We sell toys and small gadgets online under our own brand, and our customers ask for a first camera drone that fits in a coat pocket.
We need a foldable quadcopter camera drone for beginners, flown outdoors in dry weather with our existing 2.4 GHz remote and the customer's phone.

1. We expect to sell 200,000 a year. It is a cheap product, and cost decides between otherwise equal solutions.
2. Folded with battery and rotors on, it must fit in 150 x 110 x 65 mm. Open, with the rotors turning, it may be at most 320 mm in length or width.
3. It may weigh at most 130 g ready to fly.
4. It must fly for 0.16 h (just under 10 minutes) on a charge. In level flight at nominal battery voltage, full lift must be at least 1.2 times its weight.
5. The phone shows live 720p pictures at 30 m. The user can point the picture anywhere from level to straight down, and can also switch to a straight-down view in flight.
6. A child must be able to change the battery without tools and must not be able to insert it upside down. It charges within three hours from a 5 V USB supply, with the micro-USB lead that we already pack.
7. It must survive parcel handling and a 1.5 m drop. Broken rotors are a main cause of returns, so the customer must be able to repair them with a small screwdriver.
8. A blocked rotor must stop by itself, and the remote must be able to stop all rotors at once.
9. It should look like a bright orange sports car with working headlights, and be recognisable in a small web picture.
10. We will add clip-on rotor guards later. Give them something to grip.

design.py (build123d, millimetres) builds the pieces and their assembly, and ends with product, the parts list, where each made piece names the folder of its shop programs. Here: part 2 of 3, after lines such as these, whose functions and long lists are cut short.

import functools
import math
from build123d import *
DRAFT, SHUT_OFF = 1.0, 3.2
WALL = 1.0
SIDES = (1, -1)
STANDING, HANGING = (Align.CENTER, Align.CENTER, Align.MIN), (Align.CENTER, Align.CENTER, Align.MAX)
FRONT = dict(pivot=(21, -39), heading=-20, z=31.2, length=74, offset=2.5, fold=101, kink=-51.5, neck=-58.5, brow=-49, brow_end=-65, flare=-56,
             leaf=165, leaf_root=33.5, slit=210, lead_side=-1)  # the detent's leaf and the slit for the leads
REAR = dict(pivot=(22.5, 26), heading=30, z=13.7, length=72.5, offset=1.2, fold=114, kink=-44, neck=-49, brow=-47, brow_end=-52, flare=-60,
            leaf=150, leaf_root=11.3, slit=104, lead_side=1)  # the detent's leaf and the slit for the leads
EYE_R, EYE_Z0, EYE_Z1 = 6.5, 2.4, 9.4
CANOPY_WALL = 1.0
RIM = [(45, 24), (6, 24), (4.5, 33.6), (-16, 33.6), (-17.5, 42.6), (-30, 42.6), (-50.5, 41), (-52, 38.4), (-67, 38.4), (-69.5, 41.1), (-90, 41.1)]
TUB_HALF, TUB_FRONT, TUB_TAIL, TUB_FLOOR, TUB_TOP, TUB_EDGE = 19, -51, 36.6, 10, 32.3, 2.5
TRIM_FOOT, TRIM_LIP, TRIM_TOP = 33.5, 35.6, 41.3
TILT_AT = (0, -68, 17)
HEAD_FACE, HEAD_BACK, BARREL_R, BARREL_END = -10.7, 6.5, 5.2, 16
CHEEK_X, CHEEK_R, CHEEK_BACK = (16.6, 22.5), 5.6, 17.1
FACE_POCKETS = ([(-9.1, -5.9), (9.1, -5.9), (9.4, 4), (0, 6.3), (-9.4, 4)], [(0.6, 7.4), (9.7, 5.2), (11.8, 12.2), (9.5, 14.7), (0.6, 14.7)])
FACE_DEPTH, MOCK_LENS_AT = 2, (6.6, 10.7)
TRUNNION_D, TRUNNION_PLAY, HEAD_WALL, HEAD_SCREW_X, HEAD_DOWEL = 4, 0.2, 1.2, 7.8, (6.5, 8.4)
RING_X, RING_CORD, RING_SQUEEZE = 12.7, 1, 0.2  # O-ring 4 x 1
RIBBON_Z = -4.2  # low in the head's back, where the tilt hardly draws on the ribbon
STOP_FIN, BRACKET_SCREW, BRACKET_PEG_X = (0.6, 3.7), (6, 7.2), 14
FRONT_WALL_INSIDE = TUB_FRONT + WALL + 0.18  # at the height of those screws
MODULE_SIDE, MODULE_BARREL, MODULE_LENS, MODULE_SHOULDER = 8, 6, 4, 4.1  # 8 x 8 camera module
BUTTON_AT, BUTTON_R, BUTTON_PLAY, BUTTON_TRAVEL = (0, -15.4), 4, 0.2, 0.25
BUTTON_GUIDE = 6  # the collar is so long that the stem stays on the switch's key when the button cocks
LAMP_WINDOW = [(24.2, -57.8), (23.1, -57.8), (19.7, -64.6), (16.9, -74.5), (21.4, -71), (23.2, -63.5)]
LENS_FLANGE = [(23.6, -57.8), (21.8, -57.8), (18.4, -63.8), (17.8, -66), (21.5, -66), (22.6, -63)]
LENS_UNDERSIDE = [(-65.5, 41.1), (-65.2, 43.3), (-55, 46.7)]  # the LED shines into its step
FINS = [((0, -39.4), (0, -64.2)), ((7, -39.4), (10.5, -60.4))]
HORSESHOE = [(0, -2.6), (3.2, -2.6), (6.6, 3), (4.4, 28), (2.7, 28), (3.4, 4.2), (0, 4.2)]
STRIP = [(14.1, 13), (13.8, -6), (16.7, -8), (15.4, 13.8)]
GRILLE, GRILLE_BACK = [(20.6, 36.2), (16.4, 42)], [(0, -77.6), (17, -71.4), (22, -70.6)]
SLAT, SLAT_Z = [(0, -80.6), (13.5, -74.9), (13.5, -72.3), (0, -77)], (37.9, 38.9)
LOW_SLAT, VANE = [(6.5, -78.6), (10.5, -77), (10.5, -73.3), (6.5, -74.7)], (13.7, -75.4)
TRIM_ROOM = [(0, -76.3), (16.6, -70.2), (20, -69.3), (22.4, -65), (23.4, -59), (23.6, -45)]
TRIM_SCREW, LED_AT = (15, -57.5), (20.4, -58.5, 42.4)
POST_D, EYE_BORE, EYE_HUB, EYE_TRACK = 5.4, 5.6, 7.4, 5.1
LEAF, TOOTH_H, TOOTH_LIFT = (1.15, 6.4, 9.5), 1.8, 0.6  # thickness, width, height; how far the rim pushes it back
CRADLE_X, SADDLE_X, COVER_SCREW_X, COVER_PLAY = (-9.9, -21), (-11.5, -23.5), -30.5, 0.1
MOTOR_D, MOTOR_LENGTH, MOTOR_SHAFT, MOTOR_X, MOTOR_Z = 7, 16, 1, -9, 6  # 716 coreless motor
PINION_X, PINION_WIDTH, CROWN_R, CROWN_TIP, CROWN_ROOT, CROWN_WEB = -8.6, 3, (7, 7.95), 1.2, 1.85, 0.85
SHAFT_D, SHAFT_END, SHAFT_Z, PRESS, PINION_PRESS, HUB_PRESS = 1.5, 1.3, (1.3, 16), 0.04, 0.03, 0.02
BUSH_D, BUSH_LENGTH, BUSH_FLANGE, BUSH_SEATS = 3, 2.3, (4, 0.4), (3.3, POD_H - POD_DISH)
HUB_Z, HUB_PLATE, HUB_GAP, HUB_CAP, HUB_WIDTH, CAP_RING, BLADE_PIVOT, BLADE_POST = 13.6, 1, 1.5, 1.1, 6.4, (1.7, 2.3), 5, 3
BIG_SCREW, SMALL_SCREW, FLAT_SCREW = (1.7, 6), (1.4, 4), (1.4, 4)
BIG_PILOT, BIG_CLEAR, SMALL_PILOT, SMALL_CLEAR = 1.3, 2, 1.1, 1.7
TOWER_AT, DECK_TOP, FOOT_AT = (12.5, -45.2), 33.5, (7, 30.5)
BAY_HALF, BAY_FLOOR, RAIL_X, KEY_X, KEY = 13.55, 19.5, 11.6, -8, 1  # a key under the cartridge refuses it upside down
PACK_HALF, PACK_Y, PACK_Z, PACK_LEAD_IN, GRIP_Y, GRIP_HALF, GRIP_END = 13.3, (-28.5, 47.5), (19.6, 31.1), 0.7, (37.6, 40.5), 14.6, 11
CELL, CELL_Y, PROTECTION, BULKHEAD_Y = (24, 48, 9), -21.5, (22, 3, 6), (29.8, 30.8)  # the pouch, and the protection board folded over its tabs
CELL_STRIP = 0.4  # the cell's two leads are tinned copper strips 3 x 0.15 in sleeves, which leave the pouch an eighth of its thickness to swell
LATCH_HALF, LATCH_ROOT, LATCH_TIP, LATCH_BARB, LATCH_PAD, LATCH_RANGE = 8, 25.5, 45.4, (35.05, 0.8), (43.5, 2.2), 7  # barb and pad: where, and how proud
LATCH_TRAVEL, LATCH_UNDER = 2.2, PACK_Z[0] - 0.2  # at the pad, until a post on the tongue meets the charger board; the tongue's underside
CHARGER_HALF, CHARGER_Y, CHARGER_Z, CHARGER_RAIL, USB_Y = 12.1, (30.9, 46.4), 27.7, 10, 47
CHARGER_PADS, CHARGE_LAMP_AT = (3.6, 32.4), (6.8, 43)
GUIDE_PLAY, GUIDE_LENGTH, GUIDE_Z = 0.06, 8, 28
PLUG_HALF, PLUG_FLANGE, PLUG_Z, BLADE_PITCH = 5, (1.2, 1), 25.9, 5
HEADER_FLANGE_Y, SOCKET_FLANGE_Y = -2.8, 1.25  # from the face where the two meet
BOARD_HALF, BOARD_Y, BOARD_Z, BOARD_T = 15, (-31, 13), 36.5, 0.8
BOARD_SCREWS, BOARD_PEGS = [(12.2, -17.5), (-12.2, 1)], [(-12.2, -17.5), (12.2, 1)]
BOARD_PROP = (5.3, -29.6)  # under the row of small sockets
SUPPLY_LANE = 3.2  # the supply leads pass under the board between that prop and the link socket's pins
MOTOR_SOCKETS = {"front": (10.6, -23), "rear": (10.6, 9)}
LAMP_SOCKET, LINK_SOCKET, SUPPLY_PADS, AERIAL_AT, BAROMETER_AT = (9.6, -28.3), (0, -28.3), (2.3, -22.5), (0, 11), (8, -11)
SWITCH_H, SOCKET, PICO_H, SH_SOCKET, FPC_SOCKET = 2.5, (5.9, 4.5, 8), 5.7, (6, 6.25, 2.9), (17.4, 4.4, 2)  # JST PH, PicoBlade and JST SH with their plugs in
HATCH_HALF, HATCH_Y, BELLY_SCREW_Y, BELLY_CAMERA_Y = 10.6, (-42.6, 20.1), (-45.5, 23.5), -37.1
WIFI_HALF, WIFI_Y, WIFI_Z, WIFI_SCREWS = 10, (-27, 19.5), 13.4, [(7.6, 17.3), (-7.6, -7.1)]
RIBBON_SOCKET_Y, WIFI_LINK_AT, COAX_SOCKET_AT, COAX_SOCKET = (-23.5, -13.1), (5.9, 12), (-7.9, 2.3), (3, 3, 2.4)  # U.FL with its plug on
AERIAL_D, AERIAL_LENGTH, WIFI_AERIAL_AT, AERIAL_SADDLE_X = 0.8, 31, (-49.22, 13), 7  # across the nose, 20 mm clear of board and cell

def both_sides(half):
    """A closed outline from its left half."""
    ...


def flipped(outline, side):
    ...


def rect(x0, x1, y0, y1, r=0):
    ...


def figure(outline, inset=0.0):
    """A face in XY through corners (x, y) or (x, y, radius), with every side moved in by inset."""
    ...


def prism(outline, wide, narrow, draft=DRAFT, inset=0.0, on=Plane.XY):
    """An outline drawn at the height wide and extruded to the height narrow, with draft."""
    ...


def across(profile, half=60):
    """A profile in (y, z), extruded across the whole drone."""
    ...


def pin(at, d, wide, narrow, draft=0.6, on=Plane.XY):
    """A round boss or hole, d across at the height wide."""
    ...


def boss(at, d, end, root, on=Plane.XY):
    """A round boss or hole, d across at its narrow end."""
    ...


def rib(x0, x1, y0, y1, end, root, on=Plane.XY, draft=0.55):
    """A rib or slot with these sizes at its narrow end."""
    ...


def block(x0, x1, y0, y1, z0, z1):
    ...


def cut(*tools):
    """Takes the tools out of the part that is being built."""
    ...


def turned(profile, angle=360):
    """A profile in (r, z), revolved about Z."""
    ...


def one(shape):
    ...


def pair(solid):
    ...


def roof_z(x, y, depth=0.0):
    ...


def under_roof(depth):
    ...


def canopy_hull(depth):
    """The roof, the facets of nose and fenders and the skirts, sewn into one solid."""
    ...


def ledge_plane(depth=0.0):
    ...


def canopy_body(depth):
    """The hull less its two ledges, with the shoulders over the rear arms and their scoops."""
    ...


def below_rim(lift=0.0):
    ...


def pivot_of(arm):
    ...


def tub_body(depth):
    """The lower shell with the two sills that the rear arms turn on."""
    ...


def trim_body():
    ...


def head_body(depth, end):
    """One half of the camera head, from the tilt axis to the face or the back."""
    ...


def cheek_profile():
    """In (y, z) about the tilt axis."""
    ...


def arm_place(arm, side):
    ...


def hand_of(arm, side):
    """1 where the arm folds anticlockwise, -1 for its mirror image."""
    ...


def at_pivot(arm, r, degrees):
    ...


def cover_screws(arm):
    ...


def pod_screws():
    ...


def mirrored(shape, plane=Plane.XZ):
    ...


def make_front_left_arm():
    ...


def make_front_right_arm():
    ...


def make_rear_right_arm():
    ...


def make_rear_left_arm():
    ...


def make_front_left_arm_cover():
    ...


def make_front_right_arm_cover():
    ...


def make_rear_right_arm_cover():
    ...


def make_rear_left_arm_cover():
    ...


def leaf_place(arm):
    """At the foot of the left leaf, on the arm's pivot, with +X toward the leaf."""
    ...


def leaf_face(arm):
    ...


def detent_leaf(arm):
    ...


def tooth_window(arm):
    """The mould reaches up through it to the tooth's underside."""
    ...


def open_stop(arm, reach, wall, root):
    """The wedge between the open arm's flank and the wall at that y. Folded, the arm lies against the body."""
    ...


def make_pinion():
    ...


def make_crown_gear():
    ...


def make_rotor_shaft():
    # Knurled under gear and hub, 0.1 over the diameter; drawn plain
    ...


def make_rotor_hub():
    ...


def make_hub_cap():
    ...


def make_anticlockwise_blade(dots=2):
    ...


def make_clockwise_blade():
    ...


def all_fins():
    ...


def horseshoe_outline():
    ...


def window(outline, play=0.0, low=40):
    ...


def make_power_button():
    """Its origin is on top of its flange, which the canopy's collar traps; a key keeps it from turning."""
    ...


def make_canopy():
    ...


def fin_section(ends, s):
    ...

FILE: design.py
def make_bonnet_insert():
    (x0, y0), (x1, y1) = FINS[1]
    frame = both_sides([(x0 + 1.4, y0 + 1.5), (x1 + 1.3, y1 + 1.6), (x1 - 1.5, y1 + 0.6), (1.5, FINS[0][1][1] + 1.2)])
    with BuildPart() as insert:
        add(window(frame))
        cut(*pair(window([(1.6, y0 - 2), (x0 - 1.2, y0 - 2), (x1 - 2.2, y1 + 4), (1.8, y1 + 2)], low=39)))
        add(under_roof(CANOPY_WALL + 0.04), mode=Mode.INTERSECT)
        cut(under_roof(CANOPY_WALL + 1))
        add([Solid.make_loft([fin_section(ends, k / 4) for k in range(5)]) for ends in all_fins()])
    return one(insert.part)


def make_tail_insert():
    y0, y1 = HORSESHOE[0][1], HORSESHOE[3][1]
    slope = Plane((0, 0, roof_z(0, 0) + 0.2), x_dir=(1, 0, 0), z_dir=(0, roof_z(0, y0) - roof_z(0, y1), y1 - y0))
    frame = both_sides([(5, y0 - 1.4), (8, -1), (16.2, -1), (15.6, 2), (7.6, 2), (5.6, y1 + 1)])
    with BuildPart() as insert:
        add(one(window(frame, low=44) & canopy_body(CANOPY_WALL + 0.04)))
        add(one(window(horseshoe_outline(), low=43).split(slope, Keep.BOTTOM)))
        add(prism(horseshoe_outline(), -0.05, 0.7, 35, 0.12, slope))
        add(pair(one(window(STRIP, low=43).split(ledge_plane(-0.25), Keep.BOTTOM))))
        cut(tail_underside(1))
    return one(insert.part)


def tail_underside(depth):
    """All that lies under the tail insert, which steps down beneath the canopy's ledges."""
    step = prism([(10.5, -12), (25, -12), (25, 20), (10.5, 20)], 60, 40).split(ledge_plane(CANOPY_WALL + depth), Keep.TOP)
    return one(under_roof(CANOPY_WALL + depth) - pair(step))


def under_lens(lift=0.0):
    line = [(-100, LENS_UNDERSIDE[0][1]), *LENS_UNDERSIDE, (-30, LENS_UNDERSIDE[-1][1])]
    return across([*((y, z + lift) for y, z in line), (-30, 0), (-100, 0)])


@functools.cache
def make_left_lens():
    with BuildPart() as lens:
        add(one(window(LAMP_WINDOW) & canopy_hull(-0.25)))
        add(one(window(LENS_FLANGE, low=41.5) & canopy_hull(CANOPY_WALL + 0.04)))
        cut(under_lens())
    return one(lens.part)


def make_right_lens():
    return mirrored(make_left_lens(), Plane.YZ)


def grille_mouth():
    """The pocket of the grille, from its back wall out to the front."""
    return one(prism(both_sides(GRILLE), 100, 68, inset=-0.4, on=Plane.XZ) & prism(both_sides([*GRILLE_BACK, (22, -110)]), 45, 30, 0))


def make_nose_trim():
    x, y, z = LED_AT
    with BuildPart() as trim:
        add(trim_body())
        add(below_rim(-0.05), mode=Mode.INTERSECT)
        cut(prism(both_sides(TRIM_ROOM), 42, TRIM_FOOT + WALL), grille_mouth())
        add([prism(both_sides(SLAT), *SLAT_Z, 0), block(-0.5, 0.5, -80, -77.2, 36, 40.9)])
        add(pair(prism(LOW_SLAT, TRIM_LIP, TRIM_LIP + 1.1, 0)) + pair(block(VANE[0] - 0.45, VANE[0] + 0.45, VANE[1], VANE[1] + 3.3, TRIM_LIP, 40.9)))
        add(pair(one(rib(x - 2.5, x + 2.5, y - 2.3, y - 1.05, z + 0.6, TRIM_FOOT + 0.5) - pin((x, z), 3.1, -y, 4 - y, 0, Plane.XZ) - block(x - 1.55, x + 1.55, y - 4, y, z, z + 2))))
        cut(*pair(pin(TRIM_SCREW, BIG_CLEAR, 30, 36, 0)))
    return one(trim.part)


# ---- Lower shell, deck and belly
def front_wall_holes():
    """For the camera bracket's screws and pegs, and for the camera's ribbon."""
    z = TILT_AT[2] + BRACKET_SCREW[1]
    holes = [pin((side * x, z), d, 80, -TUB_FRONT - 1.6, 0, Plane.XZ) for x, d in ((BRACKET_SCREW[0], BIG_CLEAR), (BRACKET_PEG_X, 2.15)) for side in SIDES]
    return [*holes, prism(rect(-7, 7, 16.5, 19.5, 0.5), 80, -TUB_FRONT - 1.6, 0, on=Plane.XZ)]


def above_tub():
    """All that lies above the lower shell's rim: it steps down under the canopy's skirt and is open round the rear arms."""
    sill, rim = REAR["z"] + EYE_Z0 - 0.15, RIM[0][1] - 0.05
    top = across([(-90, TUB_TOP), (RIM[2][0] + 0.1, TUB_TOP), (RIM[1][0] - 0.1, rim), (90, rim), (90, 70), (-90, 70)])
    mouth = [rib(-BAY_HALF, BAY_HALF, 30, 70, LATCH_UNDER - 0.15, 26, draft=SHUT_OFF), rib(KEY_X - KEY + 0.1, KEY_X + KEY - 0.1, 33, 70, BAY_FLOOR - KEY - 0.1, 21, draft=SHUT_OFF)]
    return one(top + pair(rib(15.7, 70, 16.5, 70, sill - 0.05, 26, draft=SHUT_OFF)) + mouth)


@functools.cache
def make_lower_shell():
    floor, eye_low, eye_high = TUB_FLOOR + WALL / 2, REAR["z"] + EYE_Z0 - 0.1, REAR["z"] + EYE_Z1 + 0.15
    (px, py), piers = REAR["pivot"], [y for _, y in BOARD_SCREWS]  # they guide the battery, and bear a press on the button
    with BuildPart() as fittings:
        add([boss(TOWER_AT, 5.4, TUB_TOP, floor), boss(REAR["pivot"], EYE_HUB + 0.2, eye_low, floor), pin(REAR["pivot"], POST_D, eye_low - 1, eye_high)])
        add(rib(RAIL_X - 0.45, RAIL_X + 0.45, piers[1] - 0.3, TUB_TAIL - 0.9, BAY_FLOOR, floor))
        add([rib(BAY_HALF + 0.1, TUB_HALF, y - 0.45, y + 0.45, TUB_TOP, floor) for y in piers])
        add([rib(RAIL_X - 0.3, TUB_HALF - 1.6, y - 0.4, y + 0.4, BAY_FLOOR - 0.1, floor) for y in piers])
        add([detent_leaf(REAR), open_stop(REAR, 6, 36.2, floor)])
        add([rib(BAY_HALF + 0.1, 14.7, py - 5.5, py - 0.5, eye_high - 0.3, floor), rib(14.6, 20.5, 34.7, 35.7, eye_high - 0.3, floor)])
        add([rib(px + 0.7, px + 1.7, py + 3, 35.5, eye_low - 0.1, floor), rib(0, px - 3, py - 2, py - 1.1, 15.2, floor), rib(0, RAIL_X, FOOT_AT[1] - 0.45, FOOT_AT[1] + 0.45, 14, floor)])
        add(rib(AERIAL_SADDLE_X - 0.45, AERIAL_SADDLE_X + 0.45, TUB_FRONT, WIFI_AERIAL_AT[0] + 1, WIFI_AERIAL_AT[1] - AERIAL_D / 2, floor))
        add(tub_body(WALL / 2) + block(0, 40, 17.8, 40, 14, 40), mode=Mode.INTERSECT)
        add(prism(rect(FOOT_AT[0] - 1.1, FOOT_AT[0] + 1.1, FOOT_AT[1] - 3.5, FOOT_AT[1] + 3.5, 1), floor, 0, 2))
        mirror(about=Plane.YZ)
        add([boss((0, y), 3.2, 15, floor) for y in BELLY_SCREW_Y])
    with BuildPart() as shell:
        add(tub_body(0))
        cut(tub_body(WALL), above_tub())
        add(fittings.part)
        cut(*pair(boss(TOWER_AT, 3.45, TUB_TOP - WALL, 9)), *pair(boss(REAR["pivot"], 3.35, eye_high - WALL, 9)))
        cut(*(hole for at in (TOWER_AT, REAR["pivot"]) for hole in pair(pin(at, BIG_CLEAR, 15, 40, 0))))
        cut(*pair(turned([(POST_D / 2 - 0.45, eye_high + 0.05), (POST_D / 2 + 0.3, eye_high + 0.05), (POST_D / 2 + 0.3, eye_high - 0.7)]).moved(Pos(REAR["pivot"]))))
        cut(prism(rect(-HATCH_HALF, HATCH_HALF, *HATCH_Y, 2), 9, TUB_FLOOR + WALL + 0.2, 0), *(pin((0, y), SMALL_PILOT, 9, 14, 0) for y in BELLY_SCREW_Y))
        cut(*front_wall_holes(), *pair(tooth_window(REAR)))
    return one(shell.part)


def make_deck():
    eye_high, header = FRONT["z"] + EYE_Z1, PACK_Y[0] - 0.2
    edge = [(26.2, TUB_FRONT), (26.9, -48.4), (25.6, -36, 4), (TUB_HALF, -31.5, 2), (TUB_HALF, 4.3), (14.6, 4.3), (14.6, 31.5, 1)]
    doublers = [(TUB_HALF + 0.2, -50.6), (25, -50.6), (25, -36.6), (TUB_HALF + 0.2, -32.4)], rect(12, 17.2, -41.8, -32.4, 0.4)  # under post and leaf
    x, y = PACK_HALF + GUIDE_PLAY, header + GUIDE_LENGTH  # the guides centre the cartridge before its socket meets the blades
    guide = [(x, header + 1), (x + 1.1, header + 1), (x + 1.5, y + 1.8), (x + 0.5, y + 1.8), (x, y)]
    (ear, thick), flange = PLUG_FLANGE, header + HEADER_FLANGE_Y
    with BuildPart() as deck:
        add(prism(both_sides(edge), TUB_TOP, DECK_TOP, 0))
        with BuildPart() as left:
            add(turned([(1.6, TUB_TOP + 0.5), (POST_D / 2, TUB_TOP + 0.5), (POST_D / 2 - 0.09, eye_high + 2.5), (POST_D / 2 - 0.45, eye_high + 3), (0, eye_high + 3),
                        (0, eye_high + 2), (1.5, eye_high + 2)]).moved(Pos(FRONT["pivot"])))
            add([detent_leaf(FRONT), open_stop(FRONT, 7.4, TUB_FRONT + 0.1, TUB_TOP + 0.5), *(prism(pad, TUB_TOP + 0.5, TUB_TOP - 0.9) for pad in doublers)])
            add(prism(guide, TUB_TOP + 0.5, GUIDE_Z, 0.55))
            add(rib(17.1, 18.1, -29, -17.9, 42.3, TUB_TOP + 0.5))  # closes the flank under the canopy's shoulder
            add([block(16.65, TUB_HALF - WALL - 0.2, -47, -18.5, TUB_TOP - 2.5, TUB_TOP + 0.5), boss(BOARD_PROP, 2, BOARD_Z, TUB_TOP + 0.5)])
            mirror(about=Plane.YZ)
        cut(*pair(pin(FRONT["pivot"], 3.2, 30, 35, 0)), *pair(tooth_window(FRONT)))
        add([boss(at, 3.4, BOARD_Z, TUB_TOP + 0.5) for at in BOARD_SCREWS + BOARD_PEGS] + [pin(at, 1.5, BOARD_Z - 0.5, BOARD_Z + 1.6, 2) for at in BOARD_PEGS])
        add(rib(-PLUG_HALF - ear - 1.1, PLUG_HALF + ear + 1.1, header - 5.1, header - 0.1, PLUG_Z - 0.5, TUB_TOP + 0.5))
        cut(rib(-PLUG_HALF + 0.02, PLUG_HALF - 0.02, header - 4, header + 1, TUB_TOP, 20), rib(-PLUG_HALF - ear - 0.05, PLUG_HALF + ear + 0.05, flange - 0.1, flange + thick, TUB_TOP, 20))
        cut(*(pin(at, SMALL_PILOT, BOARD_Z + 1, 30, 0) for at in BOARD_SCREWS), *pair(pin(TOWER_AT, BIG_CLEAR, 30, 36, 0)))
        cut(*(prism(rect(*box, 0.8), 30, 36, 0) for box in ((-3.9, 3.9, header - 3.3, header - 0.7), (-9.8, 9.8, -24, -1), (-11, 11, 3.5, 28.5), (-9.5, 9.5, -47.5, -36))))
    return one(deck.part)

def make_belly_cover():
    under, (y0, y1) = TUB_FLOOR - 1.1, BELLY_SCREW_Y
    half = MODULE_SIDE / 2 + 0.1
    with BuildPart() as belly:
        add(prism(both_sides([(4, y0 - 3, 1.5), (HATCH_HALF + 1.6, y0 + 3, 2), (HATCH_HALF + 1.6, y1 - 2, 2), (4, y1 + 3, 1.5)]), TUB_FLOOR, under, 10))
        add(prism(rect(-HATCH_HALF, HATCH_HALF, *HATCH_Y, 2), under + 0.5, TUB_FLOOR + 0.9, 0, 0.12))
        cut(prism(rect(-HATCH_HALF, HATCH_HALF, *HATCH_Y, 2), TUB_FLOOR - 0.1, 12, 0, 1.1))
        add([boss(at, 3.4, WIFI_Z, under + 0.5) for x, y in WIFI_SCREWS for at in ((x, y), (-x, y))])
        add(rib(-half - 1.2, half + 1.2, BELLY_CAMERA_Y - half - 1.2, BELLY_CAMERA_Y + half + 1.2, 12.8, under + 0.5))
        cut(block(-half, half, BELLY_CAMERA_Y - half, BELLY_CAMERA_Y + half, TUB_FLOOR - 0.1, 14))
        cut(pin((0, BELLY_CAMERA_Y), MODULE_LENS + 0.3, 5, 12, 0), pin((0, BELLY_CAMERA_Y), MODULE_LENS + 1.5, under - 0.1, under + 0.6, 45))
        cut(*(pin(at, SMALL_PILOT, WIFI_Z + 1, under + 0.9, 0) for at in WIFI_SCREWS), *(pin((0, y), SMALL_CLEAR, 5, 12, 0) for y in BELLY_SCREW_Y))
        with BuildSketch(Plane.XY.offset(under - 1)):
            with Locations((0, -12)), GridLocations(0, 3, 1, 9):
                SlotOverall(9, 1.3)
        extrude(amount=3, mode=Mode.SUBTRACT)
    return one(belly.part)


# ---- Camera
def trunnion_wedge():
    """What lies behind the trunnions: the mould's core reaches them through it."""
    front, back = -2.4, CHEEK_BACK + 1
    rise = (back - front) * math.tan(math.radians(SHUT_OFF))
    return across([(front, -2), (back, -2 - rise), (back, 2 + rise), (front, 2)])


def make_camera_bracket():
    x0, x1 = CHEEK_X
    wall = CHEEK_BACK - 1.2
    cheek = one(prism(cheek_profile(), x0 - 1, x1 + 1, 0, on=Plane.YZ) & prism([(x0, CHEEK_BACK + 1), (x1, CHEEK_BACK + 1), (x1 - 0.3, -7), (x0 + 0.3, -7)], -20, 20, 0))
    cheek = cheek.fillet(0.9, [e for e in cheek.faces().sort_by(Axis.X)[-1].edges() if e.center().Y < CHEEK_BACK - 5])
    with BuildPart() as bracket:
        add([cheek, block(0, x0 + 0.5, wall, CHEEK_BACK, -CHEEK_R - 0.3, 9.5)])
        cut(prism(rect(x0 + 1.1, x1 - 1.1, -4.6, 4.9, 0.5), -CHEEK_BACK - 0.1, 2, 0.8, on=Plane.XZ))
        cut(one(block(-1, x0 + 0.3, wall - 1, CHEEK_BACK + 1, -5, 5) & trunnion_wedge()), block(-1, 9.5, wall - 1, CHEEK_BACK + 1, 0, 4.6))
        add(one(prism([(BARREL_END + 0.15, -2.4), (x0 + 0.8, -2.4), (x0 + 0.8, CHEEK_BACK), (BARREL_END + 0.4, CHEEK_BACK)], -5, 5, 0) & trunnion_wedge()))
        add(turned([(0, RING_X - 1.1), (TRUNNION_D / 2 - 0.3, RING_X - 1.1), (TRUNNION_D / 2, RING_X - 0.8), (TRUNNION_D / 2, x0), (0, x0)]).moved(Plane.YZ.location))
        add(block(BARREL_END - 0.9, x0, 0, STOP_FIN[1], -STOP_FIN[0], STOP_FIN[0]))
        add(rib(-0.5, x0 + 0.5, 8.1, 9.3, 4 - wall, -wall - 0.5, Plane.XZ))
        add([boss(BRACKET_SCREW, 3.8, 5.8 - CHEEK_BACK, -wall - 0.5, Plane.XZ), pin((BRACKET_PEG_X, BRACKET_SCREW[1]), 2, -wall - 0.5, -CHEEK_BACK - 1.2, 2, Plane.XZ)])
        cut(pin(BRACKET_SCREW, BIG_PILOT, -CHEEK_BACK - 1, 6 - CHEEK_BACK, 0, Plane.XZ))
        mirror(about=Plane.YZ)
    return one(bracket.part)


def head_half(end):
    """One shell of the head with its halves of the barrels, which squeeze an O-ring on each of the bracket's trunnions."""
    side = math.copysign(1, end)
    barrel = lambda d, x: one(pin((0, 0), d, -30, 30, 0, Plane.YZ) & prism(rect(-x, x, -10, 10), 0, -side * 10, on=Plane.XZ))
    with BuildPart() as half:
        add([head_body(0, end), barrel(2 * BARREL_R, BARREL_END)])
        cut(head_body(HEAD_WALL, end + FACE_DEPTH * (end < 0)), barrel(2 * (BARREL_R - HEAD_WALL), 11 if end < 0 else 9.6), barrel(TRUNNION_D + TRUNNION_PLAY, 20))
        cut(*pair(pin((0, 0), TRUNNION_D + 2 * (RING_CORD - RING_SQUEEZE), RING_X - 0.65, RING_X + 0.65, 0, Plane.YZ)))
        t, r = STOP_FIN[0] + 0.02, STOP_FIN[1] + 0.25
        quadrant = one(barrel(2 * r, 20) & block(BARREL_END - 1.1, 20, -t, 10, -10, t))  # the fin on each trunnion ends the tilt at level and straight down
        cut(*pair(quadrant))
    return half.part


def make_camera_front():
    floor, half = -HEAD_FACE - FACE_DEPTH, MODULE_SIDE / 2 + 0.1
    facing = lambda at: Plane.XZ.location * Pos(at)
    with BuildPart() as front:
        add(head_half(HEAD_FACE))
        chamfer(front.faces().sort_by(Axis.Y)[0].outer_wire().edges(), 0.35)
        cut(prism(FACE_POCKETS[0], -HEAD_FACE, floor, 42, on=Plane.XZ), *pair(prism(FACE_POCKETS[1], -HEAD_FACE, floor, 25, on=Plane.XZ)))
        add(turned([(0, floor - 0.3), (3.9, floor - 0.3), (3.8, floor + 1.4, 0.3), (3.1, floor + 1.4), (2.9, floor + 1), (0, floor + 1)]).moved(facing((0, 0))))
        mock = turned([(0, floor - 0.3), (3.3, floor - 0.3), (3.2, floor + 1.1), (2.5, floor + 1.1), (2.4, floor + 0.7), (1.8, floor + 0.7), (1.7, floor + 1.1),
                       (1.1, floor + 1.1), (1, floor + 0.7), (0.5, floor + 1), (0, floor + 1)])
        add(pair(mock.moved(facing(MOCK_LENS_AT))))
        add([rib(-half - 1.2, half + 1.2, -half - 1.2, half + 1.2, 5.2, floor - 0.5, Plane.XZ), *pair(boss((HEAD_SCREW_X, 0), 3.2, 0.1, floor - 0.5, Plane.XZ))])
        cut(rib(-half, half, -half, half, floor - WALL, 0, Plane.XZ), pin((0, 0), MODULE_BARREL + 0.1, 0, floor, 0, Plane.XZ), pin((0, 0), MODULE_LENS + 0.2, 0, 15, 0, Plane.XZ))
        cut(*pair(pin((HEAD_SCREW_X, 0), SMALL_PILOT + 0.06, -1, 4.2, on=Plane.XZ)))
        add(pair(boss(HEAD_DOWEL, 3.2, 0, floor - 0.5, Plane.XZ)) + pair(pin(HEAD_DOWEL, 1.3, 0.5, -1.5, 2, Plane.XZ)))
    return one(front.part)


def make_camera_back():
    with BuildPart() as back:
        add(head_half(HEAD_BACK))
        add(pair(boss((HEAD_SCREW_X, 0), 4.8, 0, 0.5 - HEAD_BACK, Plane.XZ)))
        cut(*pair(boss((HEAD_SCREW_X, 0), 2.9, -WALL, -10, Plane.XZ)), *pair(pin((HEAD_SCREW_X, 0), SMALL_CLEAR, 1, -3, 0, Plane.XZ)))
        add(pair(boss(HEAD_DOWEL, 3.2, -0.05, 0.5 - HEAD_BACK, Plane.XZ)))
        cut(*pair(pin(HEAD_DOWEL, 1.36, 1, -2.5, 0, Plane.XZ)))
        cut(block(-6.5, 6.5, HEAD_BACK - 1.5, 10, RIBBON_Z - 0.6, RIBBON_Z + 0.6))
    return one(back.part)


# ---- Battery cartridge
def pack_outline():
    return both_sides([(PACK_HALF, PACK_Y[0], 1.6), (PACK_HALF, GRIP_Y[0]), (GRIP_HALF, GRIP_Y[0] + 0.2), (GRIP_HALF, GRIP_Y[1], 2), (GRIP_END, PACK_Y[1], 2)])


def nose_chamfer(z, way):
    y, c = PACK_Y[0], PACK_LEAD_IN + 0.1
    return across([(y - 1, z - way), (y + c + 1, z - way), (y - 1, z + way * (c + 1))])


def pack_notches():
    """In the case's rim, for the blade socket and the USB socket."""
    return [rib(-PLUG_HALF - 0.02, PLUG_HALF + 0.02, -60, PACK_Y[0] + 1.5, PLUG_Z, PACK_Z[1] + 1, draft=SHUT_OFF),
            block(-3.9, 3.9, PACK_Y[1] - 1.5, 70, CHARGER_Z + BOARD_T - 0.1, PACK_Z[1] + 1)]


def make_battery_case():
    low, high = PACK_Z
    (barb_y, barb), (pad_y, pad) = LATCH_BARB, LATCH_PAD
    with BuildPart() as case:
        add(prism(pack_outline(), high, low, 0.55))
        cut(prism(pack_outline(), high, low + WALL, 0.55, 0.95), nose_chamfer(low, 1))
        # The charger board lies on two rails, and the bulkhead takes the USB plug's push.
        add(pair(rib(CHARGER_RAIL - 0.45, CHARGER_RAIL + 0.45, BULKHEAD_Y[0] + 0.5, PACK_Y[1] - 0.7, CHARGER_Z, low + 0.5)))
        add(pair(rib(LATCH_HALF + 1.2, PACK_HALF - 0.6, *BULKHEAD_Y, high - 1.2, low + 0.5)))
        add([rib(-PLUG_HALF, PLUG_HALF, CELL_Y - 1.3, CELL_Y - 0.3, high - 1.2, low + 0.5), rib(-0.5, 0.5, PACK_Y[0] + 0.7, CELL_Y - 1, PLUG_Z, low + 0.5)])
        cut(one(block(-LATCH_HALF - 1, LATCH_HALF + 1, LATCH_ROOT, LATCH_TIP + 1, low - 1, low + 2) - block(-LATCH_HALF, LATCH_HALF, 0, LATCH_TIP, 0, 30)))
        add(across([(LATCH_ROOT - 5, low + 0.3), (LATCH_ROOT - 5, low), (LATCH_ROOT - 3, LATCH_UNDER), (LATCH_TIP, LATCH_UNDER), (LATCH_TIP, low + 0.3)], LATCH_HALF))
        add(across([(barb_y - 2.6, low), (barb_y - 2.6, LATCH_UNDER), (barb_y - 0.4, LATCH_UNDER - barb), (barb_y, LATCH_UNDER - barb), (barb_y, low)], LATCH_HALF / 2))
        add([rib(1.5 - LATCH_HALF, LATCH_HALF - 1.5, y - 0.45, y + 0.45, LATCH_UNDER - pad, low) for y in (pad_y - 1, pad_y + 1)])
        add(rib(-2, 2, pad_y - 0.45, pad_y + 0.45, CHARGER_Z - LATCH_TRAVEL, low + 0.5))
        add(block(KEY_X - KEY / 2, KEY_X + KEY / 2, PACK_Y[0] + 1, PACK_Y[0] + 8, low - KEY, low + 0.3))
        cut(*pack_notches())
    return one(case.part)


def make_battery_lid():
    top, board = PACK_Z[1], CHARGER_Z + BOARD_T
    with BuildPart() as lid:
        add(prism(pack_outline(), top, top + 1.05, 5))
        cut(across([(PACK_Y[0], top + 0.55), (PACK_Y[0] + 1.2, top + 1.15), (PACK_Y[0], top + 1.15)]))
        add([block(side * 11.8 - 0.47, side * 11.8 + 0.47, y, y + 8, top - 0.9, top + 0.5) for side in SIDES for y in (CELL_Y - 4, CELL_Y + 20, CELL_Y + 42)])
        add([block(side * 8.5 - 2, side * 8.5 + 2, PACK_Y[0] + 1.05, PACK_Y[0] + 2, top - 0.9, top + 0.5) for side in SIDES])
        # Two ribs hold the charger board down, and a curtain parts it from the cell.
        add(pair(rib(CHARGER_RAIL - 0.6, CHARGER_RAIL + 0.6, CHARGER_Y[0] + 0.6, CHARGER_Y[1] - 0.9, board, top + 0.5)))
        add(rib(-LATCH_HALF - 1, LATCH_HALF + 1, BULKHEAD_Y[0] + 0.02, BULKHEAD_Y[1] - 0.02, CHARGER_Z - 1.2, top + 0.5))
        with BuildSketch(Plane.XY.offset(top - 1)):  # vents over the charger, and a hole for its lamp
            with Locations((0, CHARGER_Y[0] + 5.2)), GridLocations(0, 2.6, 1, 4):
                SlotOverall(16, 1.3)
            with Locations(CHARGE_LAMP_AT):
                Circle(0.8)
        extrude(amount=3, mode=Mode.SUBTRACT)
    return one(lid.part)


# ---- Boards, bare
def flight_board_outline():
    y0, y1 = BOARD_Y
    return both_sides([(BOARD_HALF - 1.5, y0), (BOARD_HALF, y0 + 1.5), (BOARD_HALF, y1 - 1.5), (BOARD_HALF - 1.5, y1)])


def wifi_board_outline():
    y0, y1 = WIFI_Y
    return both_sides([(WIFI_HALF - 1, y0), (WIFI_HALF, y0 + 1), (WIFI_HALF, y1 - 1), (WIFI_HALF - 1, y1)])


def bare_board(outline, holes):
    with BuildPart() as board:
        with BuildSketch():
            add(figure(outline))
            with Locations(*holes):
                Circle(SMALL_CLEAR / 2, mode=Mode.SUBTRACT)
        extrude(amount=BOARD_T)
    return board.part


def make_flight_board():
    return bare_board(flight_board_outline(), BOARD_SCREWS + BOARD_PEGS)


def make_wifi_board():
    return bare_board(wifi_board_outline(), WIFI_SCREWS)


def charger_board_outline():
    y0, y1 = CHARGER_Y
    return both_sides([(CHARGER_HALF, y0), (CHARGER_HALF, y1 - 4), (CHARGER_HALF - 2.3, y1)])


def make_charger_board():
    with BuildPart() as board:
        with BuildSketch():
            add(figure(charger_board_outline()))
        extrude(amount=BOARD_T)
    return board.part


# ---- Bought parts
def make_screw(d, length):
    with BuildPart() as screw:
        add(turned([(0, -length), (0.15, -length), (d / 2, 0.8 * d - length), (d / 2, 0), (0.95 * d, 0), (0.95 * d, 0.48 * d), (0.65 * d, 0.83 * d), (0, 0.83 * d)]))
        with Locations((0, 0, 0.83 * d)), PolarLocations(0, 2, 0, 180):
            Box(d, 0.22 * d, 0.8 * d, mode=Mode.SUBTRACT)
    return screw.part


def make_flat_screw():
    d, length = FLAT_SCREW
    with BuildPart() as screw:
        add(turned([(0, -length), (d / 2 - 0.25, -length), (d / 2, 0.3 - length), (d / 2, d / 2 - 1.25), (1.25, 0), (0, 0)]))
        with PolarLocations(0, 2, 0, 180):
            Box(1.3, 0.3, 0.8, mode=Mode.SUBTRACT)
    return screw.part


def make_motor_can():
    with BuildPart() as can:
        Cylinder(MOTOR_D / 2, MOTOR_LENGTH, align=HANGING)
        chamfer(can.edges().filter_by(GeomType.CIRCLE), 0.3)
        Hole(MOTOR_SHAFT / 2 + 0.02, MOTOR_LENGTH - 2)
    return can.part


def make_motor_rotor():
    with BuildPart() as rotor:
        with Locations((0, 0, 3.4)):
            Cylinder(MOTOR_SHAFT / 2, MOTOR_LENGTH + 1.3, align=HANGING)
    return rotor.part


def make_bush():
    bore, (flange, thick) = SHAFT_D / 2 + 0.02, BUSH_FLANGE
    with BuildPart() as bush:
        with BuildSketch(Plane.XZ):
            r = (BUSH_D + PRESS) / 2
            Polygon((bore, -BUSH_LENGTH), (r - 0.2, -BUSH_LENGTH), (r, 0.2 - BUSH_LENGTH), (r, 0), (flange / 2, 0), (flange / 2, thick), (bore, thick), align=None)
        revolve(axis=Axis.Z)
    return bush.part


def make_camera_module():
    """It stands on its sensor and looks along +z."""
    with BuildPart() as module:
        Box(MODULE_SIDE, MODULE_SIDE, MODULE_SHOULDER - 1.1, align=STANDING)
        Cylinder(MODULE_BARREL / 2, MODULE_SHOULDER, align=STANDING)
        Cylinder(MODULE_LENS / 2, MODULE_SHOULDER + 0.8, align=STANDING)
        chamfer(module.edges().sort_by(Axis.Z)[-1], 0.3)
    return module.part


def make_led():
    with BuildPart() as led:
        add(turned([(0, 0), (1.9, 0), (1.9, 1), (1.5, 1), (1.5, 5.16, 1.45), (0, 5.16)]))
        Box(3, 0.5, 4, align=HANGING)
    return led.part


def make_box(length, width, height, edge=0.3):
    with BuildPart() as box:
        Box(length, width, height, align=STANDING)
        chamfer(box.edges().group_by(Axis.Z)[-1], edge)
    return box.part


def make_cell():
    """The pouch, with its protection board taped over the tabs at the rear end."""
    with BuildPart() as cell:
        Box(*CELL, align=(Align.CENTER, Align.MIN, Align.MIN))
        chamfer(cell.edges(), 1)
        with Locations((0, CELL[1] - 1, CELL[2] - 1)):
            Box(PROTECTION[0], PROTECTION[1] + 1, PROTECTION[2], align=(Align.CENTER, Align.MIN, Align.MAX))
    return cell.part


def make_switch():
    with BuildPart() as switch:
        Box(4.2, 3.2, SWITCH_H - 0.8, align=STANDING)
        with Locations((0, 0, SWITCH_H - 1.5 - BUTTON_TRAVEL)):
            Cylinder(1.15, SWITCH_H, align=STANDING, mode=Mode.SUBTRACT)
    return switch.part


def make_switch_key():
    with BuildPart() as key:
        with Locations((0, 0, SWITCH_H)):
            Cylinder(1.1, 1.5, align=HANGING)
    return key.part


def make_friction_ring():
    with BuildPart() as ring:
        Torus((TRUNNION_D + RING_CORD) / 2, RING_CORD / 2)
    return ring.part


def make_foam():
    with BuildPart() as foam:
        Box(5, 5, 3, align=STANDING)
        Box(2.8, 2.8, 1.2, align=STANDING, mode=Mode.SUBTRACT)
    return foam.part


def make_aerial():
    with BuildPart() as aerial:
        with BuildLine():
            FilletPolyline((0, 0, 0), (0, 0, 3.5), (0, 19, 3.5), (10, 19, 3.5), radius=2)
        with BuildSketch():
            Circle(AERIAL_D / 2)
        sweep()
    return aerial.part


def make_wifi_aerial():
    """The bared tip of its coaxial lead."""
    with BuildPart() as aerial:
        Cylinder(AERIAL_D / 2, AERIAL_LENGTH, rotation=(0, 90, 0))
    return aerial.part


def make_battery_header():
    """Its face lies at y = 0, and its two pointed blades look to +y."""
    ear, thick = PLUG_FLANGE
    with BuildPart() as header:
        Box(2 * PLUG_HALF, 4, TUB_TOP - PLUG_Z, align=(Align.CENTER, Align.MAX, Align.MIN))
        with Locations((0, HEADER_FLANGE_Y, 0)):
            Box(2 * (PLUG_HALF + ear), thick, TUB_TOP - PLUG_Z, align=(Align.CENTER, Align.MIN, Align.MIN))
        with Locations((0, 0, 1)), GridLocations(BLADE_PITCH, 0, 2, 1):
            add(prism(both_sides([(0.3, -1), (0.3, 3.8), (0.08, 4.6)]), 0, 3, 0))
    return header.part


def make_battery_socket():
    """Its face lies at y = 0; the slots are funnelled."""
    ear, thick = PLUG_FLANGE
    with BuildPart() as socket:
        Box(2 * PLUG_HALF, 5.8, PACK_Z[1] - PLUG_Z, align=(Align.CENTER, Align.MIN, Align.MIN))
        with Locations((0, SOCKET_FLANGE_Y, 0)):
            Box(2 * (PLUG_HALF + ear), thick, PACK_Z[1] - PLUG_Z, align=(Align.CENTER, Align.MIN, Align.MIN))
        with Locations((0, 0, 0.6)), GridLocations(BLADE_PITCH, 0, 2, 1):
            add(prism(both_sides([(0.8, 0), (0.33, 0.9), (0.33, 5)]), 0, 3.8, 0), mode=Mode.SUBTRACT)
    return socket.part


def make_usb_socket():
    """Micro-USB B: its mouth lies at y = 0."""
    with BuildPart() as socket:
        Box(7.5, 5, 2.5, align=(Align.CENTER, Align.MAX, Align.MIN))
        with Locations((0, 0, 0.3)):
            Box(6.9, 3.5, 1.85, align=(Align.CENTER, Align.MAX, Align.MIN), mode=Mode.SUBTRACT)
    return socket.part


# ---- Where things stand. Rotors: name, arm, side, 1 if it turns anticlockwise, and the way that its blades point.
ROTORS = [("front left", FRONT, 1, -1, -48), ("front right", FRONT, -1, 1, -12), ("rear left", REAR, 1, 1, -14), ("rear right", REAR, -1, -1, 0)]
ARM_PLACES = [arm_place(arm, side) for _, arm, side, _, _ in ROTORS]
HUB_PLACES = [Pos(place.position) * Rot(0, 0, rotor[4]) for place, rotor in zip(ARM_PLACES, ROTORS)]
BLADE_PLACES = [[hub * Rot(0, 0, turn) * Pos(BLADE_PIVOT, 0, HUB_Z + HUB_PLATE + HUB_GAP / 2) for turn in (0, 180)] for hub in HUB_PLACES]
LYING = Pos(0, 0, MOTOR_Z) * Rot(0, 90, 0)
UPSIDE_DOWN, FORWARD, BACKWARD = Rot(180, 0, 0), Rot(90, 0, 0), Rot(-90, 0, 0)
BOARD_TOP, WIFI_TOP, LENS_SEAT = BOARD_Z + BOARD_T, WIFI_Z + BOARD_T, HEAD_FACE + FACE_DEPTH
UP, DOWN = [0, 0, 1], [0, 0, -1]


def spot(place, *point):
    return list((place * Pos(*point)).position)


def way(place, *direction):
    return list(Vector(*direction).transform(Plane(place).reverse_transform, is_direction=True))


def copies(piece, *numbers):
    return [f"{piece}-{n}" for n in numbers]


def put(what, source=None, travel=15):
    return {"put": [what] if isinstance(what, str) else what} | ({"from": source, "travel": travel} if source else {})


def cable(d, colour, points):
    """A lead through (body, point) in turn."""
    spots = [Vector(*p) for _, p in points]
    ways = [((spots[min(k + 1, len(spots) - 1)] - p).normalized() if k + 1 < len(spots) else Vector()) + ((p - spots[k - 1]).normalized() if k else Vector()) for k, p in enumerate(spots)]
    return {"d": d, "finish": colour + " plastic", "through": [[body, list(p), list(w.normalized())] for (body, _), p, w in zip(points, spots, ways)]}


def motor_leads(k):
    """From the motor's end cap along the arm, round the eye's hub, out of its slot and with a slack loop to the socket.
    Folding takes 8 mm out of a front loop; it carries a rear lead's exit toward its socket."""
    name, arm, side, spin, _ = ROTORS[k]
    hand, (u, v), end, flank = hand_of(arm, side), pivot_of(arm), MOTOR_X - MOTOR_LENGTH, arm["lead_side"]
    (px, py), (sx, sy), top, slit = arm["pivot"], MOTOR_SOCKETS[name.split()[0]], BOARD_TOP + SOCKET[2], flank * arm["slit"] % 360
    leads = []
    for n, colour in enumerate(("white", "black") if spin > 0 else ("red", "blue")):  # plus first
        z, low, r, out = MOTOR_Z - 1.2 + n, EYE_Z0 + 0.5 + 0.75 * n, 4.55, slit + 5 - 8 * n
        way_round = [(r + 0.4, 32, low), *((r, a, low + 0.4) for a in range(58, out - 30, 35)), (r, out - 20, low + 0.7), (r, out - 7, low + 1.6), (r, out, low + 3.4), (r, out, EYE_Z1 + 0.6)]
        round_hub = [(*at_pivot(arm, radius, flank * a), height) for radius, a, height in way_round]
        inside = [(end, flank * 2.2, z), (COVER_SCREW_X, flank * 2.9, z), (arm["kink"] + 3.6, flank * 2.9, z), (u + 12, v + flank * 0.5, low + 1.3), (u + 8, v + flank * 1.1, low + 0.3), *round_hub]
        x = sx + 1 - 2 * n
        if arm is FRONT:
            slack = [(px - 6, py - 1 - n, 44.6), (px - 11, py - 1.5 - n, 45), (px - 17 - n, py, 47), (px - 16 - n, py + 6, 50), (x - 1, sy - 3, 49.4), (x, sy, top)]
        else:
            slack = [(px - 1.5, py - 7 - n, 27), (17 - n, py - 8 - n, 30), (15.9, py - 5.5 - n, 35), (15 - n, py - 8 - n, 42), (x + 0.6, sy + 5, 47), (x, sy + 1.6, 47.6), (x, sy, top)]
        leads.append(cable(0.7, colour, [(name + " arm", spot(ARM_PLACES[k], x, hand * y, z)) for x, y, z in inside] + [("frame", (side * x, y, z)) for x, y, z in slack]))
    return leads


def body_leads():
    top, (lx, ly, lz), (jx, jy), (wx, wy) = BOARD_TOP + PICO_H, LED_AT, LAMP_SOCKET, WIFI_LINK_AT
    fixed = lambda d, colour, *points: cable(d, colour, [("frame", p) for p in points])
    leads = []
    for side, colour in ((1, "red"), (-1, "black")):
        run = ((BLADE_PITCH / 2, PACK_Y[0] - 2.2, TUB_TOP), (SUPPLY_LANE, PACK_Y[0] - 1, 34.6), (SUPPLY_LANE, SUPPLY_PADS[1] - 3.5, 34.6), (*SUPPLY_PADS, BOARD_Z))
        leads.append(fixed(1.4, colour, *flipped(run, side)))
        for n, tint in ((-side, "red"), (side, "black")):  # both lamp sockets have their plus toward -x
            leads.append(fixed(0.5, tint, (side * (lx + n * 1.2), ly + 4, lz), (side * (lx - 1 + n), ly + 7, lz + 2), (side * (16 + n * 0.5), -43, 48), (side * (jx + 1 + n * 0.6), jy - 5, 46.6),
                               (side * (jx + n * 0.6), jy - 1.3, 45.4), (side * (jx + n * 0.6), jy, top)))
    for n, colour in enumerate(("red", "black", "yellow", "green")):
        x = 1.25 * (n - 1.5)
        leads.append(fixed(0.6, colour, (x, LINK_SOCKET[1], top), (x + 1, LINK_SOCKET[1] - 3, 45.6), (x + 5.5, -39, 41), (x + 6.5, -41, 33), (x * 0.6 + 7.4, -39, 22), (x * 0.6 + 7.4, -32, 18.5),
                           (x * 0.6 + 7.4, -10, 18.2), (x * 0.8 + wx, wy - 10, 16.6), (x * 0.8 + wx, wy - SH_SOCKET[1] / 2 - 0.6, WIFI_TOP + 1.5)))
    y, z = TILT_AT[1:]
    belly_mouth, nose_mouth = ((0, at - 0.6 - FPC_SOCKET[1] / 2, WIFI_TOP + 1) for at in RIBBON_SOCKET_Y)
    in_head = [(LENS_SEAT + MODULE_SHOULDER, -3), (1, RIBBON_Z), (HEAD_BACK + 0.5, RIBBON_Z)]
    in_tub = [(0, -56, z - 1), (0, TUB_FRONT, 18), (0, -47.5, 19.8), (0, -44.5, 26.2), (0, -41, 24), (0, -36, 18.4), (0, -24, 17.6), (0, -19.5, 16), nose_mouth]
    # Each ribbon leaves its module by the edge that faces the board, and so reaches its socket lens side down.
    leads.append(cable(0.3, "amber", [("camera", (0, y + dy, z + dz)) for dy, dz in in_head] + [("frame", p) for p in in_tub]))
    edge = BELLY_CAMERA_Y + MODULE_SIDE / 2
    leads.append(fixed(0.3, "amber", (0, edge, TUB_FLOOR + 3.8), (0, edge + 2, TUB_FLOOR + 4), (0, belly_mouth[1] - 2, belly_mouth[2] - 0.1), belly_mouth))
    (cx, cy), (ay, az), tip = COAX_SOCKET_AT, WIFI_AERIAL_AT, -AERIAL_LENGTH / 2
    leads.append(fixed(AERIAL_D, "black", (cx, cy - COAX_SOCKET[1] / 2, WIFI_TOP + 1.8), (cx - 1.2, cy - 6, 17.2), (-9.8, -20, 17.2), (-14.5, -34, 15), (tip - 1.1, -43, az + 0.4),
                       (tip - 1.2, ay + 2.2, az), (tip, ay, az)))
    end, over = CELL_Y + CELL[1], PACK_Z[0] + WALL + CELL[2] + CELL_STRIP / 2 + 0.05
    run = ((PACK_Y[0] + 5.6, over + 0.4), (CELL_Y, over + 0.4), (CELL_Y + 3, over), (CELL_Y + 5, over), (end - 3, over), (end - 1, over), (end + 0.7, over - 0.4), (end + 2.3, PACK_Z[0] + CELL[2]))
    for side, colour in ((1, "red"), (-1, "black")):
        leads.append(cable(CELL_STRIP, colour, [("battery", (side * BLADE_PITCH / 2, y, z)) for y, z in run]))
    for side, colour in ((1, "red"), (0, "black"), (-1, "white")):
        x = side * CHARGER_PADS[0]
        leads.append(cable(0.6, colour, [("battery", p) for p in ((x, end + PROTECTION[1], 25), (x, CHARGER_PADS[1] - 0.7, 25.6), (x, CHARGER_PADS[1], CHARGER_Z))]))
    return leads


def detent_limb(name, arm, side, seat):
    (thick, wide, high), place, face = LEAF, leaf_place(arm), leaf_face(arm)
    corners = flipped([spot(place, x, y, z) for x in (face - 0.4, face + thick + 0.3) for y in (-wide / 2 - 0.2, wide / 2 + 0.2) for z in (0.6, high + 0.2)], side)
    x, y, _ = way(place, 0, 1, 0)
    return {"name": name + " detent", "of": seat, "box": [[end(c) for c in zip(*corners)] for end in (min, max)],
            "at": flipped([spot(place, face + thick / 2, 0, 0)], side)[0], "axis": [x, side * y, 0], "range": [0, 4.5]}


def folded_rotor(k):
    """The rotor turned across its arm with both blades laid back along it, as for folding."""
    name, arm, side, spin, phase = ROTORS[k]
    heading = arm["heading"] if side > 0 else 180 - arm["heading"]
    turn = (heading + 90 + hand_of(arm, side) * (13 if arm is FRONT else 14) - phase + 180) % 360 - 180
    return {name + " rotor": turn, name + " blade 1": 90, name + " blade 2": -90}


if __name__ == "__main__":
    big_screw, small_screw, flat_screw = make_screw(*BIG_SCREW), make_screw(*SMALL_SCREW), make_flat_screw()
    can, motor_rotor, pinion, crown, shaft, bush = make_motor_can(), make_motor_rotor(), make_pinion(), make_crown_gear(), make_rotor_shaft(), make_bush()
    hub, cap, clockwise, anticlockwise = make_rotor_hub(), make_hub_cap(), make_clockwise_blade(), make_anticlockwise_blade()
    module, led, motor_socket, lamp_socket, ribbon_socket = make_camera_module(), make_led(), make_box(*SOCKET), make_box(4.3, 3.2, PICO_H), make_box(*FPC_SOCKET)
    ring, tilt = make_friction_ring(), Pos(TILT_AT)
    assembly = Compound(children=[
        Location() * make_lower_shell(),  # Lower shell-1
        Location() * make_deck(),  # Deck-1
        Location() * make_canopy(),  # Canopy-1
        Pos(*BUTTON_AT, roof_z(*BUTTON_AT) - BUTTON_GUIDE) * make_power_button(),  # Power button-1
        Location() * make_bonnet_insert(),  # Bonnet insert-1
        Location() * make_tail_insert(),  # Tail insert-1
        Location() * make_nose_trim(),  # Nose trim-1
        Location() * make_left_lens(),  # Left headlight lens-1
        Location() * make_right_lens(),  # Right headlight lens-1
        *[Pos(side * LED_AT[0], *LED_AT[1:]) * FORWARD * led for side in SIDES],  # Headlight LED
        Location() * make_belly_cover(),  # Belly cover-1
        tilt * make_camera_bracket(),  # Camera bracket-1
        *[tilt * Pos(side * RING_X, 0, 0) * Rot(0, 90, 0) * ring for side in SIDES],  # Friction ring
        tilt * make_camera_front(),  # Camera front shell-1
        tilt * make_camera_back(),  # Camera back shell-1
        tilt * Pos(0, LENS_SEAT + MODULE_SHOULDER, 0) * FORWARD * module,  # Camera module-1
        Pos(0, BELLY_CAMERA_Y, TUB_FLOOR - 0.1 + MODULE_SHOULDER) * UPSIDE_DOWN * module,  # Belly camera module-1
        Pos(0, 0, WIFI_Z) * make_wifi_board(),  # WiFi board-1
        *[Pos(0, y - 0.6, WIFI_TOP) * ribbon_socket for y in RIBBON_SOCKET_Y],  # Ribbon socket
        Pos(*WIFI_LINK_AT, WIFI_TOP) * Pos(0, -0.6) * make_box(*SH_SOCKET),  # WiFi link socket-1
        Pos(0, 0, BOARD_Z) * make_flight_board(),  # Flight board-1

        *[Pos(side * MOTOR_SOCKETS[name.split()[0]][0], MOTOR_SOCKETS[name.split()[0]][1], BOARD_TOP) * motor_socket for name, _, side, _, _ in ROTORS],  # Motor socket
        *[Pos(side * LAMP_SOCKET[0], LAMP_SOCKET[1], BOARD_TOP) * lamp_socket for side in SIDES],  # Lamp socket
        Pos(*LINK_SOCKET, BOARD_TOP) * make_box(6.8, 3.2, PICO_H),  # Link socket-1
        Pos(*BUTTON_AT, BOARD_TOP) * make_switch(),  # Power switch-1
        Pos(*BUTTON_AT, BOARD_TOP) * make_switch_key(),  # Switch key-1
        Pos(*BAROMETER_AT, BOARD_TOP) * make_foam(),  # Barometer foam-1
        Pos(*AERIAL_AT, BOARD_TOP) * make_aerial(),  # Aerial-1
        Pos(*COAX_SOCKET_AT, WIFI_TOP) * make_box(*COAX_SOCKET),  # Aerial socket-1
        Pos(0, *WIFI_AERIAL_AT) * make_wifi_aerial(),  # WiFi aerial-1
        Pos(0, PACK_Y[0] - 0.2, PLUG_Z) * make_battery_header(),  # Battery header-1
        Location() * make_battery_case(),  # Battery case-1
        Location() * make_battery_lid(),  # Battery lid-1
        Pos(0, CELL_Y, PACK_Z[0] + WALL) * make_cell(),  # Battery cell-1
        Pos(0, PACK_Y[0] - 0.2, PLUG_Z) * make_battery_socket(),  # Battery socket-1
        Pos(0, 0, CHARGER_Z) * make_charger_board(),  # Charger board-1
        Pos(0, USB_Y, CHARGER_Z + BOARD_T) * make_usb_socket(),  # USB socket-1
        ARM_PLACES[0] * make_front_left_arm(),  # Front left arm-1
        ARM_PLACES[1] * make_front_right_arm(),  # Front right arm-1
        ARM_PLACES[2] * make_rear_left_arm(),  # Rear left arm-1
        ARM_PLACES[3] * make_rear_right_arm(),  # Rear right arm-1
        ARM_PLACES[0] * make_front_left_arm_cover(),  # Front left arm cover-1
        ARM_PLACES[1] * make_front_right_arm_cover(),  # Front right arm cover-1
        ARM_PLACES[2] * make_rear_left_arm_cover(),  # Rear left arm cover-1
        ARM_PLACES[3] * make_rear_right_arm_cover(),  # Rear right arm cover-1
        *[place * Pos(MOTOR_X, 0) * LYING * can for place in ARM_PLACES],  # Motor can
        *[place * Pos(MOTOR_X, 0) * LYING * motor_rotor for place in ARM_PLACES],  # Motor rotor
        *[place * Pos(PINION_X + PINION_WIDTH, 0) * LYING * Rot(0, 180, 0) * pinion for place in ARM_PLACES],  # Pinion
        *[place * crown for place in ARM_PLACES],  # Crown gear
        *[place * shaft for place in ARM_PLACES],  # Rotor shaft
        *[place * Pos(0, 0, z) * bush for place in ARM_PLACES for z in BUSH_SEATS],  # Bush
        *[place * hub for place in HUB_PLACES],  # Rotor hub
        *[place * cap for place in HUB_PLACES],  # Hub cap
        *[place * clockwise for rotor, places in zip(ROTORS, BLADE_PLACES) if rotor[3] < 0 for place in places],  # Clockwise blade
        *[place * anticlockwise for rotor, places in zip(ROTORS, BLADE_PLACES) if rotor[3] > 0 for place in places],  # Anticlockwise blade
        *[place * Pos(side * BLADE_PIVOT, 0, HUB_Z + HUB_PLATE + HUB_GAP + HUB_CAP) * flat_screw for place in HUB_PLACES for side in SIDES],  # Blade screw
        *[place * Pos(at) * UPSIDE_DOWN * flat_screw for place in ARM_PLACES for at in pod_screws()],  # Pod screw
        *[place * Pos(*at, 1.3) * UPSIDE_DOWN * small_screw for place, rotor in zip(ARM_PLACES, ROTORS) for at in cover_screws(rotor[1])],  # Cover screw
        *[tilt * Pos(side * HEAD_SCREW_X, WALL, 0) * BACKWARD * small_screw for side in SIDES],  # Camera screw
        *[Pos(*at, top) * small_screw for holes, top in ((BOARD_SCREWS, BOARD_TOP), (WIFI_SCREWS, WIFI_TOP)) for at in holes],  # Board screw
        *[Pos(0, y, TUB_FLOOR - 1.1) * UPSIDE_DOWN * small_screw for y in BELLY_SCREW_Y],  # Belly screw
        *[Pos(side * BRACKET_SCREW[0], FRONT_WALL_INSIDE, TILT_AT[2] + BRACKET_SCREW[1]) * BACKWARD * big_screw for side in SIDES],  # Bracket screw
        *[Pos(side * TRIM_SCREW[0], TRIM_SCREW[1], TRIM_FOOT) * UPSIDE_DOWN * big_screw for side in SIDES],  # Trim screw
        *[Pos(side * x, y, z - WALL) * UPSIDE_DOWN * big_screw for (x, y), z in ((TOWER_AT, TUB_TOP), (REAR["pivot"], REAR["z"] + EYE_Z1 + 0.15)) for side in SIDES],  # Body screw
    ])

    def made(names, material, finish, **more):
        return {name: {"folder": name.lower().replace(" ", "_"), "material": material, "finish": finish} | more for name in names}

    def bought(what, material, finish, grams, **more):
        return {"bought": what, "material": material, "finish": finish, "grams": grams} | more

    GREY, BLACK = "#3a3b3d plastic", "#1d1d1f plastic"
    MOTOR = ("coreless brushed DC motor 716, 7 x 16 mm, 3.7 V, 60000 rpm, 0.6 ohm, 1.6 A rated, with suppression capacitor and plugged leads, "
             "in sets of two clockwise (red plus, blue) and two anticlockwise (white plus, black)")
    SWITCH = "tactile switch 4.2 x 3.2 x 2.5, 1.6 N, 50 mA"
    CONNECTOR = "2-pole battery blade connector 10 A, flanged "
    CAMERA = "OV3660 camera module 8 x 8 mm, 720p JPEG, 110 degree lens, 24-way ribbon "
    pieces = (
        made(["Canopy", "Power button"], "ABS", "#f5761a plastic")
        | made(["Lower shell", "Deck", "Belly cover", "Nose trim", "Bonnet insert", "Tail insert", "Camera bracket", "Camera front shell", "Camera back shell",
                "Battery case", "Battery lid", "Rotor hub", "Hub cap"], "ABS", BLACK)
        | made([f"{name.capitalize()} arm{part}" for name, *_ in ROTORS for part in ("", " cover")], "ABS", GREY)
        | made(["Left headlight lens", "Right headlight lens"], "PC", "clear")
        | made(["Clockwise blade", "Anticlockwise blade"], "PP", BLACK)
        | made(["Crown gear", "Pinion"], "acetal (POM)", "white plastic")
        | made(["Rotor shaft"], "stainless steel 304", "stainless steel")
        | made(["Flight board", "WiFi board", "Charger board"], "FR4", "green plastic")
        | {name: {"bought": "TAPPING 1.4x4"} for name in ("Cover screw", "Camera screw", "Board screw", "Belly screw")}
        | {name: {"bought": "TAPPING 1.7x6"} for name in ("Bracket screw", "Trim screw", "Body screw")}
        | {name: bought("countersunk thread-forming screw 1.4 x 4", "steel", "blackened steel", 0.04,
                        threads=[{"male": True, "d": FLAT_SCREW[0], "pitch": -0.45, "from": [0, 0, -0.55], "to": [0, 0, -FLAT_SCREW[1]]}]) for name in ("Blade screw", "Pod screw")}
        | {"Motor can": bought(MOTOR, "steel", "nickel", 2.7), "Motor rotor": bought(MOTOR, "steel", "steel", 0.11),
           "Bush": bought("oil-filled sintered bronze flanged bush 1.5 x 3 x 2.7", "sintered bronze", "bronze", 0.11),
           "Headlight LED": {"bought": "LED 3", "finish": "clear"},
           "Camera module": bought(CAMERA + "70 mm", "plastic", "black plastic", 0.4),
           "Belly camera module": bought(CAMERA + "10 mm", "plastic", "black plastic", 0.3),
           "Ribbon socket": bought("TE 2-1734839-4 FPC socket, 24 ways, 0.5 mm pitch", "plastic", "ivory plastic", 0.15),
           "WiFi link socket": bought("JST SH 4-pole side-entry socket and keyed plug, 1 A", "plastic", "ivory plastic", 0.08),
           "Link socket": bought("PicoBlade 4-pole socket and keyed plug, 1 A", "plastic", "ivory plastic", 0.1),
           "Lamp socket": bought("PicoBlade 2-pole socket and keyed plug, 1 A", "plastic", "ivory plastic", 0.06),
           "Motor socket": bought("JST PH 2-pole socket and keyed plug, 2 A", "plastic", "white plastic", 0.16),
           "Power switch": bought(SWITCH, "plastic", "grey plastic", 0.04), "Switch key": bought(SWITCH, "plastic", "black plastic", 0.01),
           "Friction ring": {"bought": "ORING 4x1"},
           "Barometer foam": bought("self-adhesive open-cell foam cap 5 x 5 x 3", "foam", "black foam", 0.01),
           "Aerial": bought("2.4 GHz quarter-wave wire aerial, 31 mm", "copper", "grey plastic", 0.05),
           "WiFi aerial": bought("2.4 GHz aerial, 31 mm tip on 60 mm of 0.8 mm coaxial lead with U.FL plug", "copper", "grey plastic", 0.15),
           "Aerial socket": bought("U.FL socket, 50 ohm", "brass", "gold", 0.02),
           "Battery header": bought(CONNECTOR + "header", "plastic", "black plastic", 0.5),
           "Battery socket": bought(CONNECTOR + "socket", "plastic", "black plastic", 0.5),
           "Battery cell": bought("lithium polymer pouch cell 902448, 3.7 V 0.9 Ah 25 C, with protection board and thermistor", "lithium polymer", "aluminium", 18),
           "USB socket": bought("micro-USB B socket, 1.8 A", "steel", "nickel", 0.2)})

    bodies = {"frame": ["Lower shell-1"], "camera": ["Camera front shell-1", "Camera back shell-1", "Camera module-1", *copies("Camera screw", 1, 2)],
              "battery": ["Battery case-1", "Battery lid-1", "Battery cell-1", "Battery socket-1", "Charger board-1", "USB socket-1"],
              "button": ["Power button-1"], "key": ["Switch key-1"]}
    on_wifi_board = ["Ribbon socket-1", "Ribbon socket-2", "WiFi link socket-1", "Aerial socket-1"]
    on_flight_board = [*copies("Motor socket", 1, 2, 3, 4), *copies("Lamp socket", 1, 2), "Link socket-1", "Power switch-1", "Aerial-1"]
    inlays = ["Bonnet insert-1", "Tail insert-1", "Left headlight lens-1", "Right headlight lens-1"]
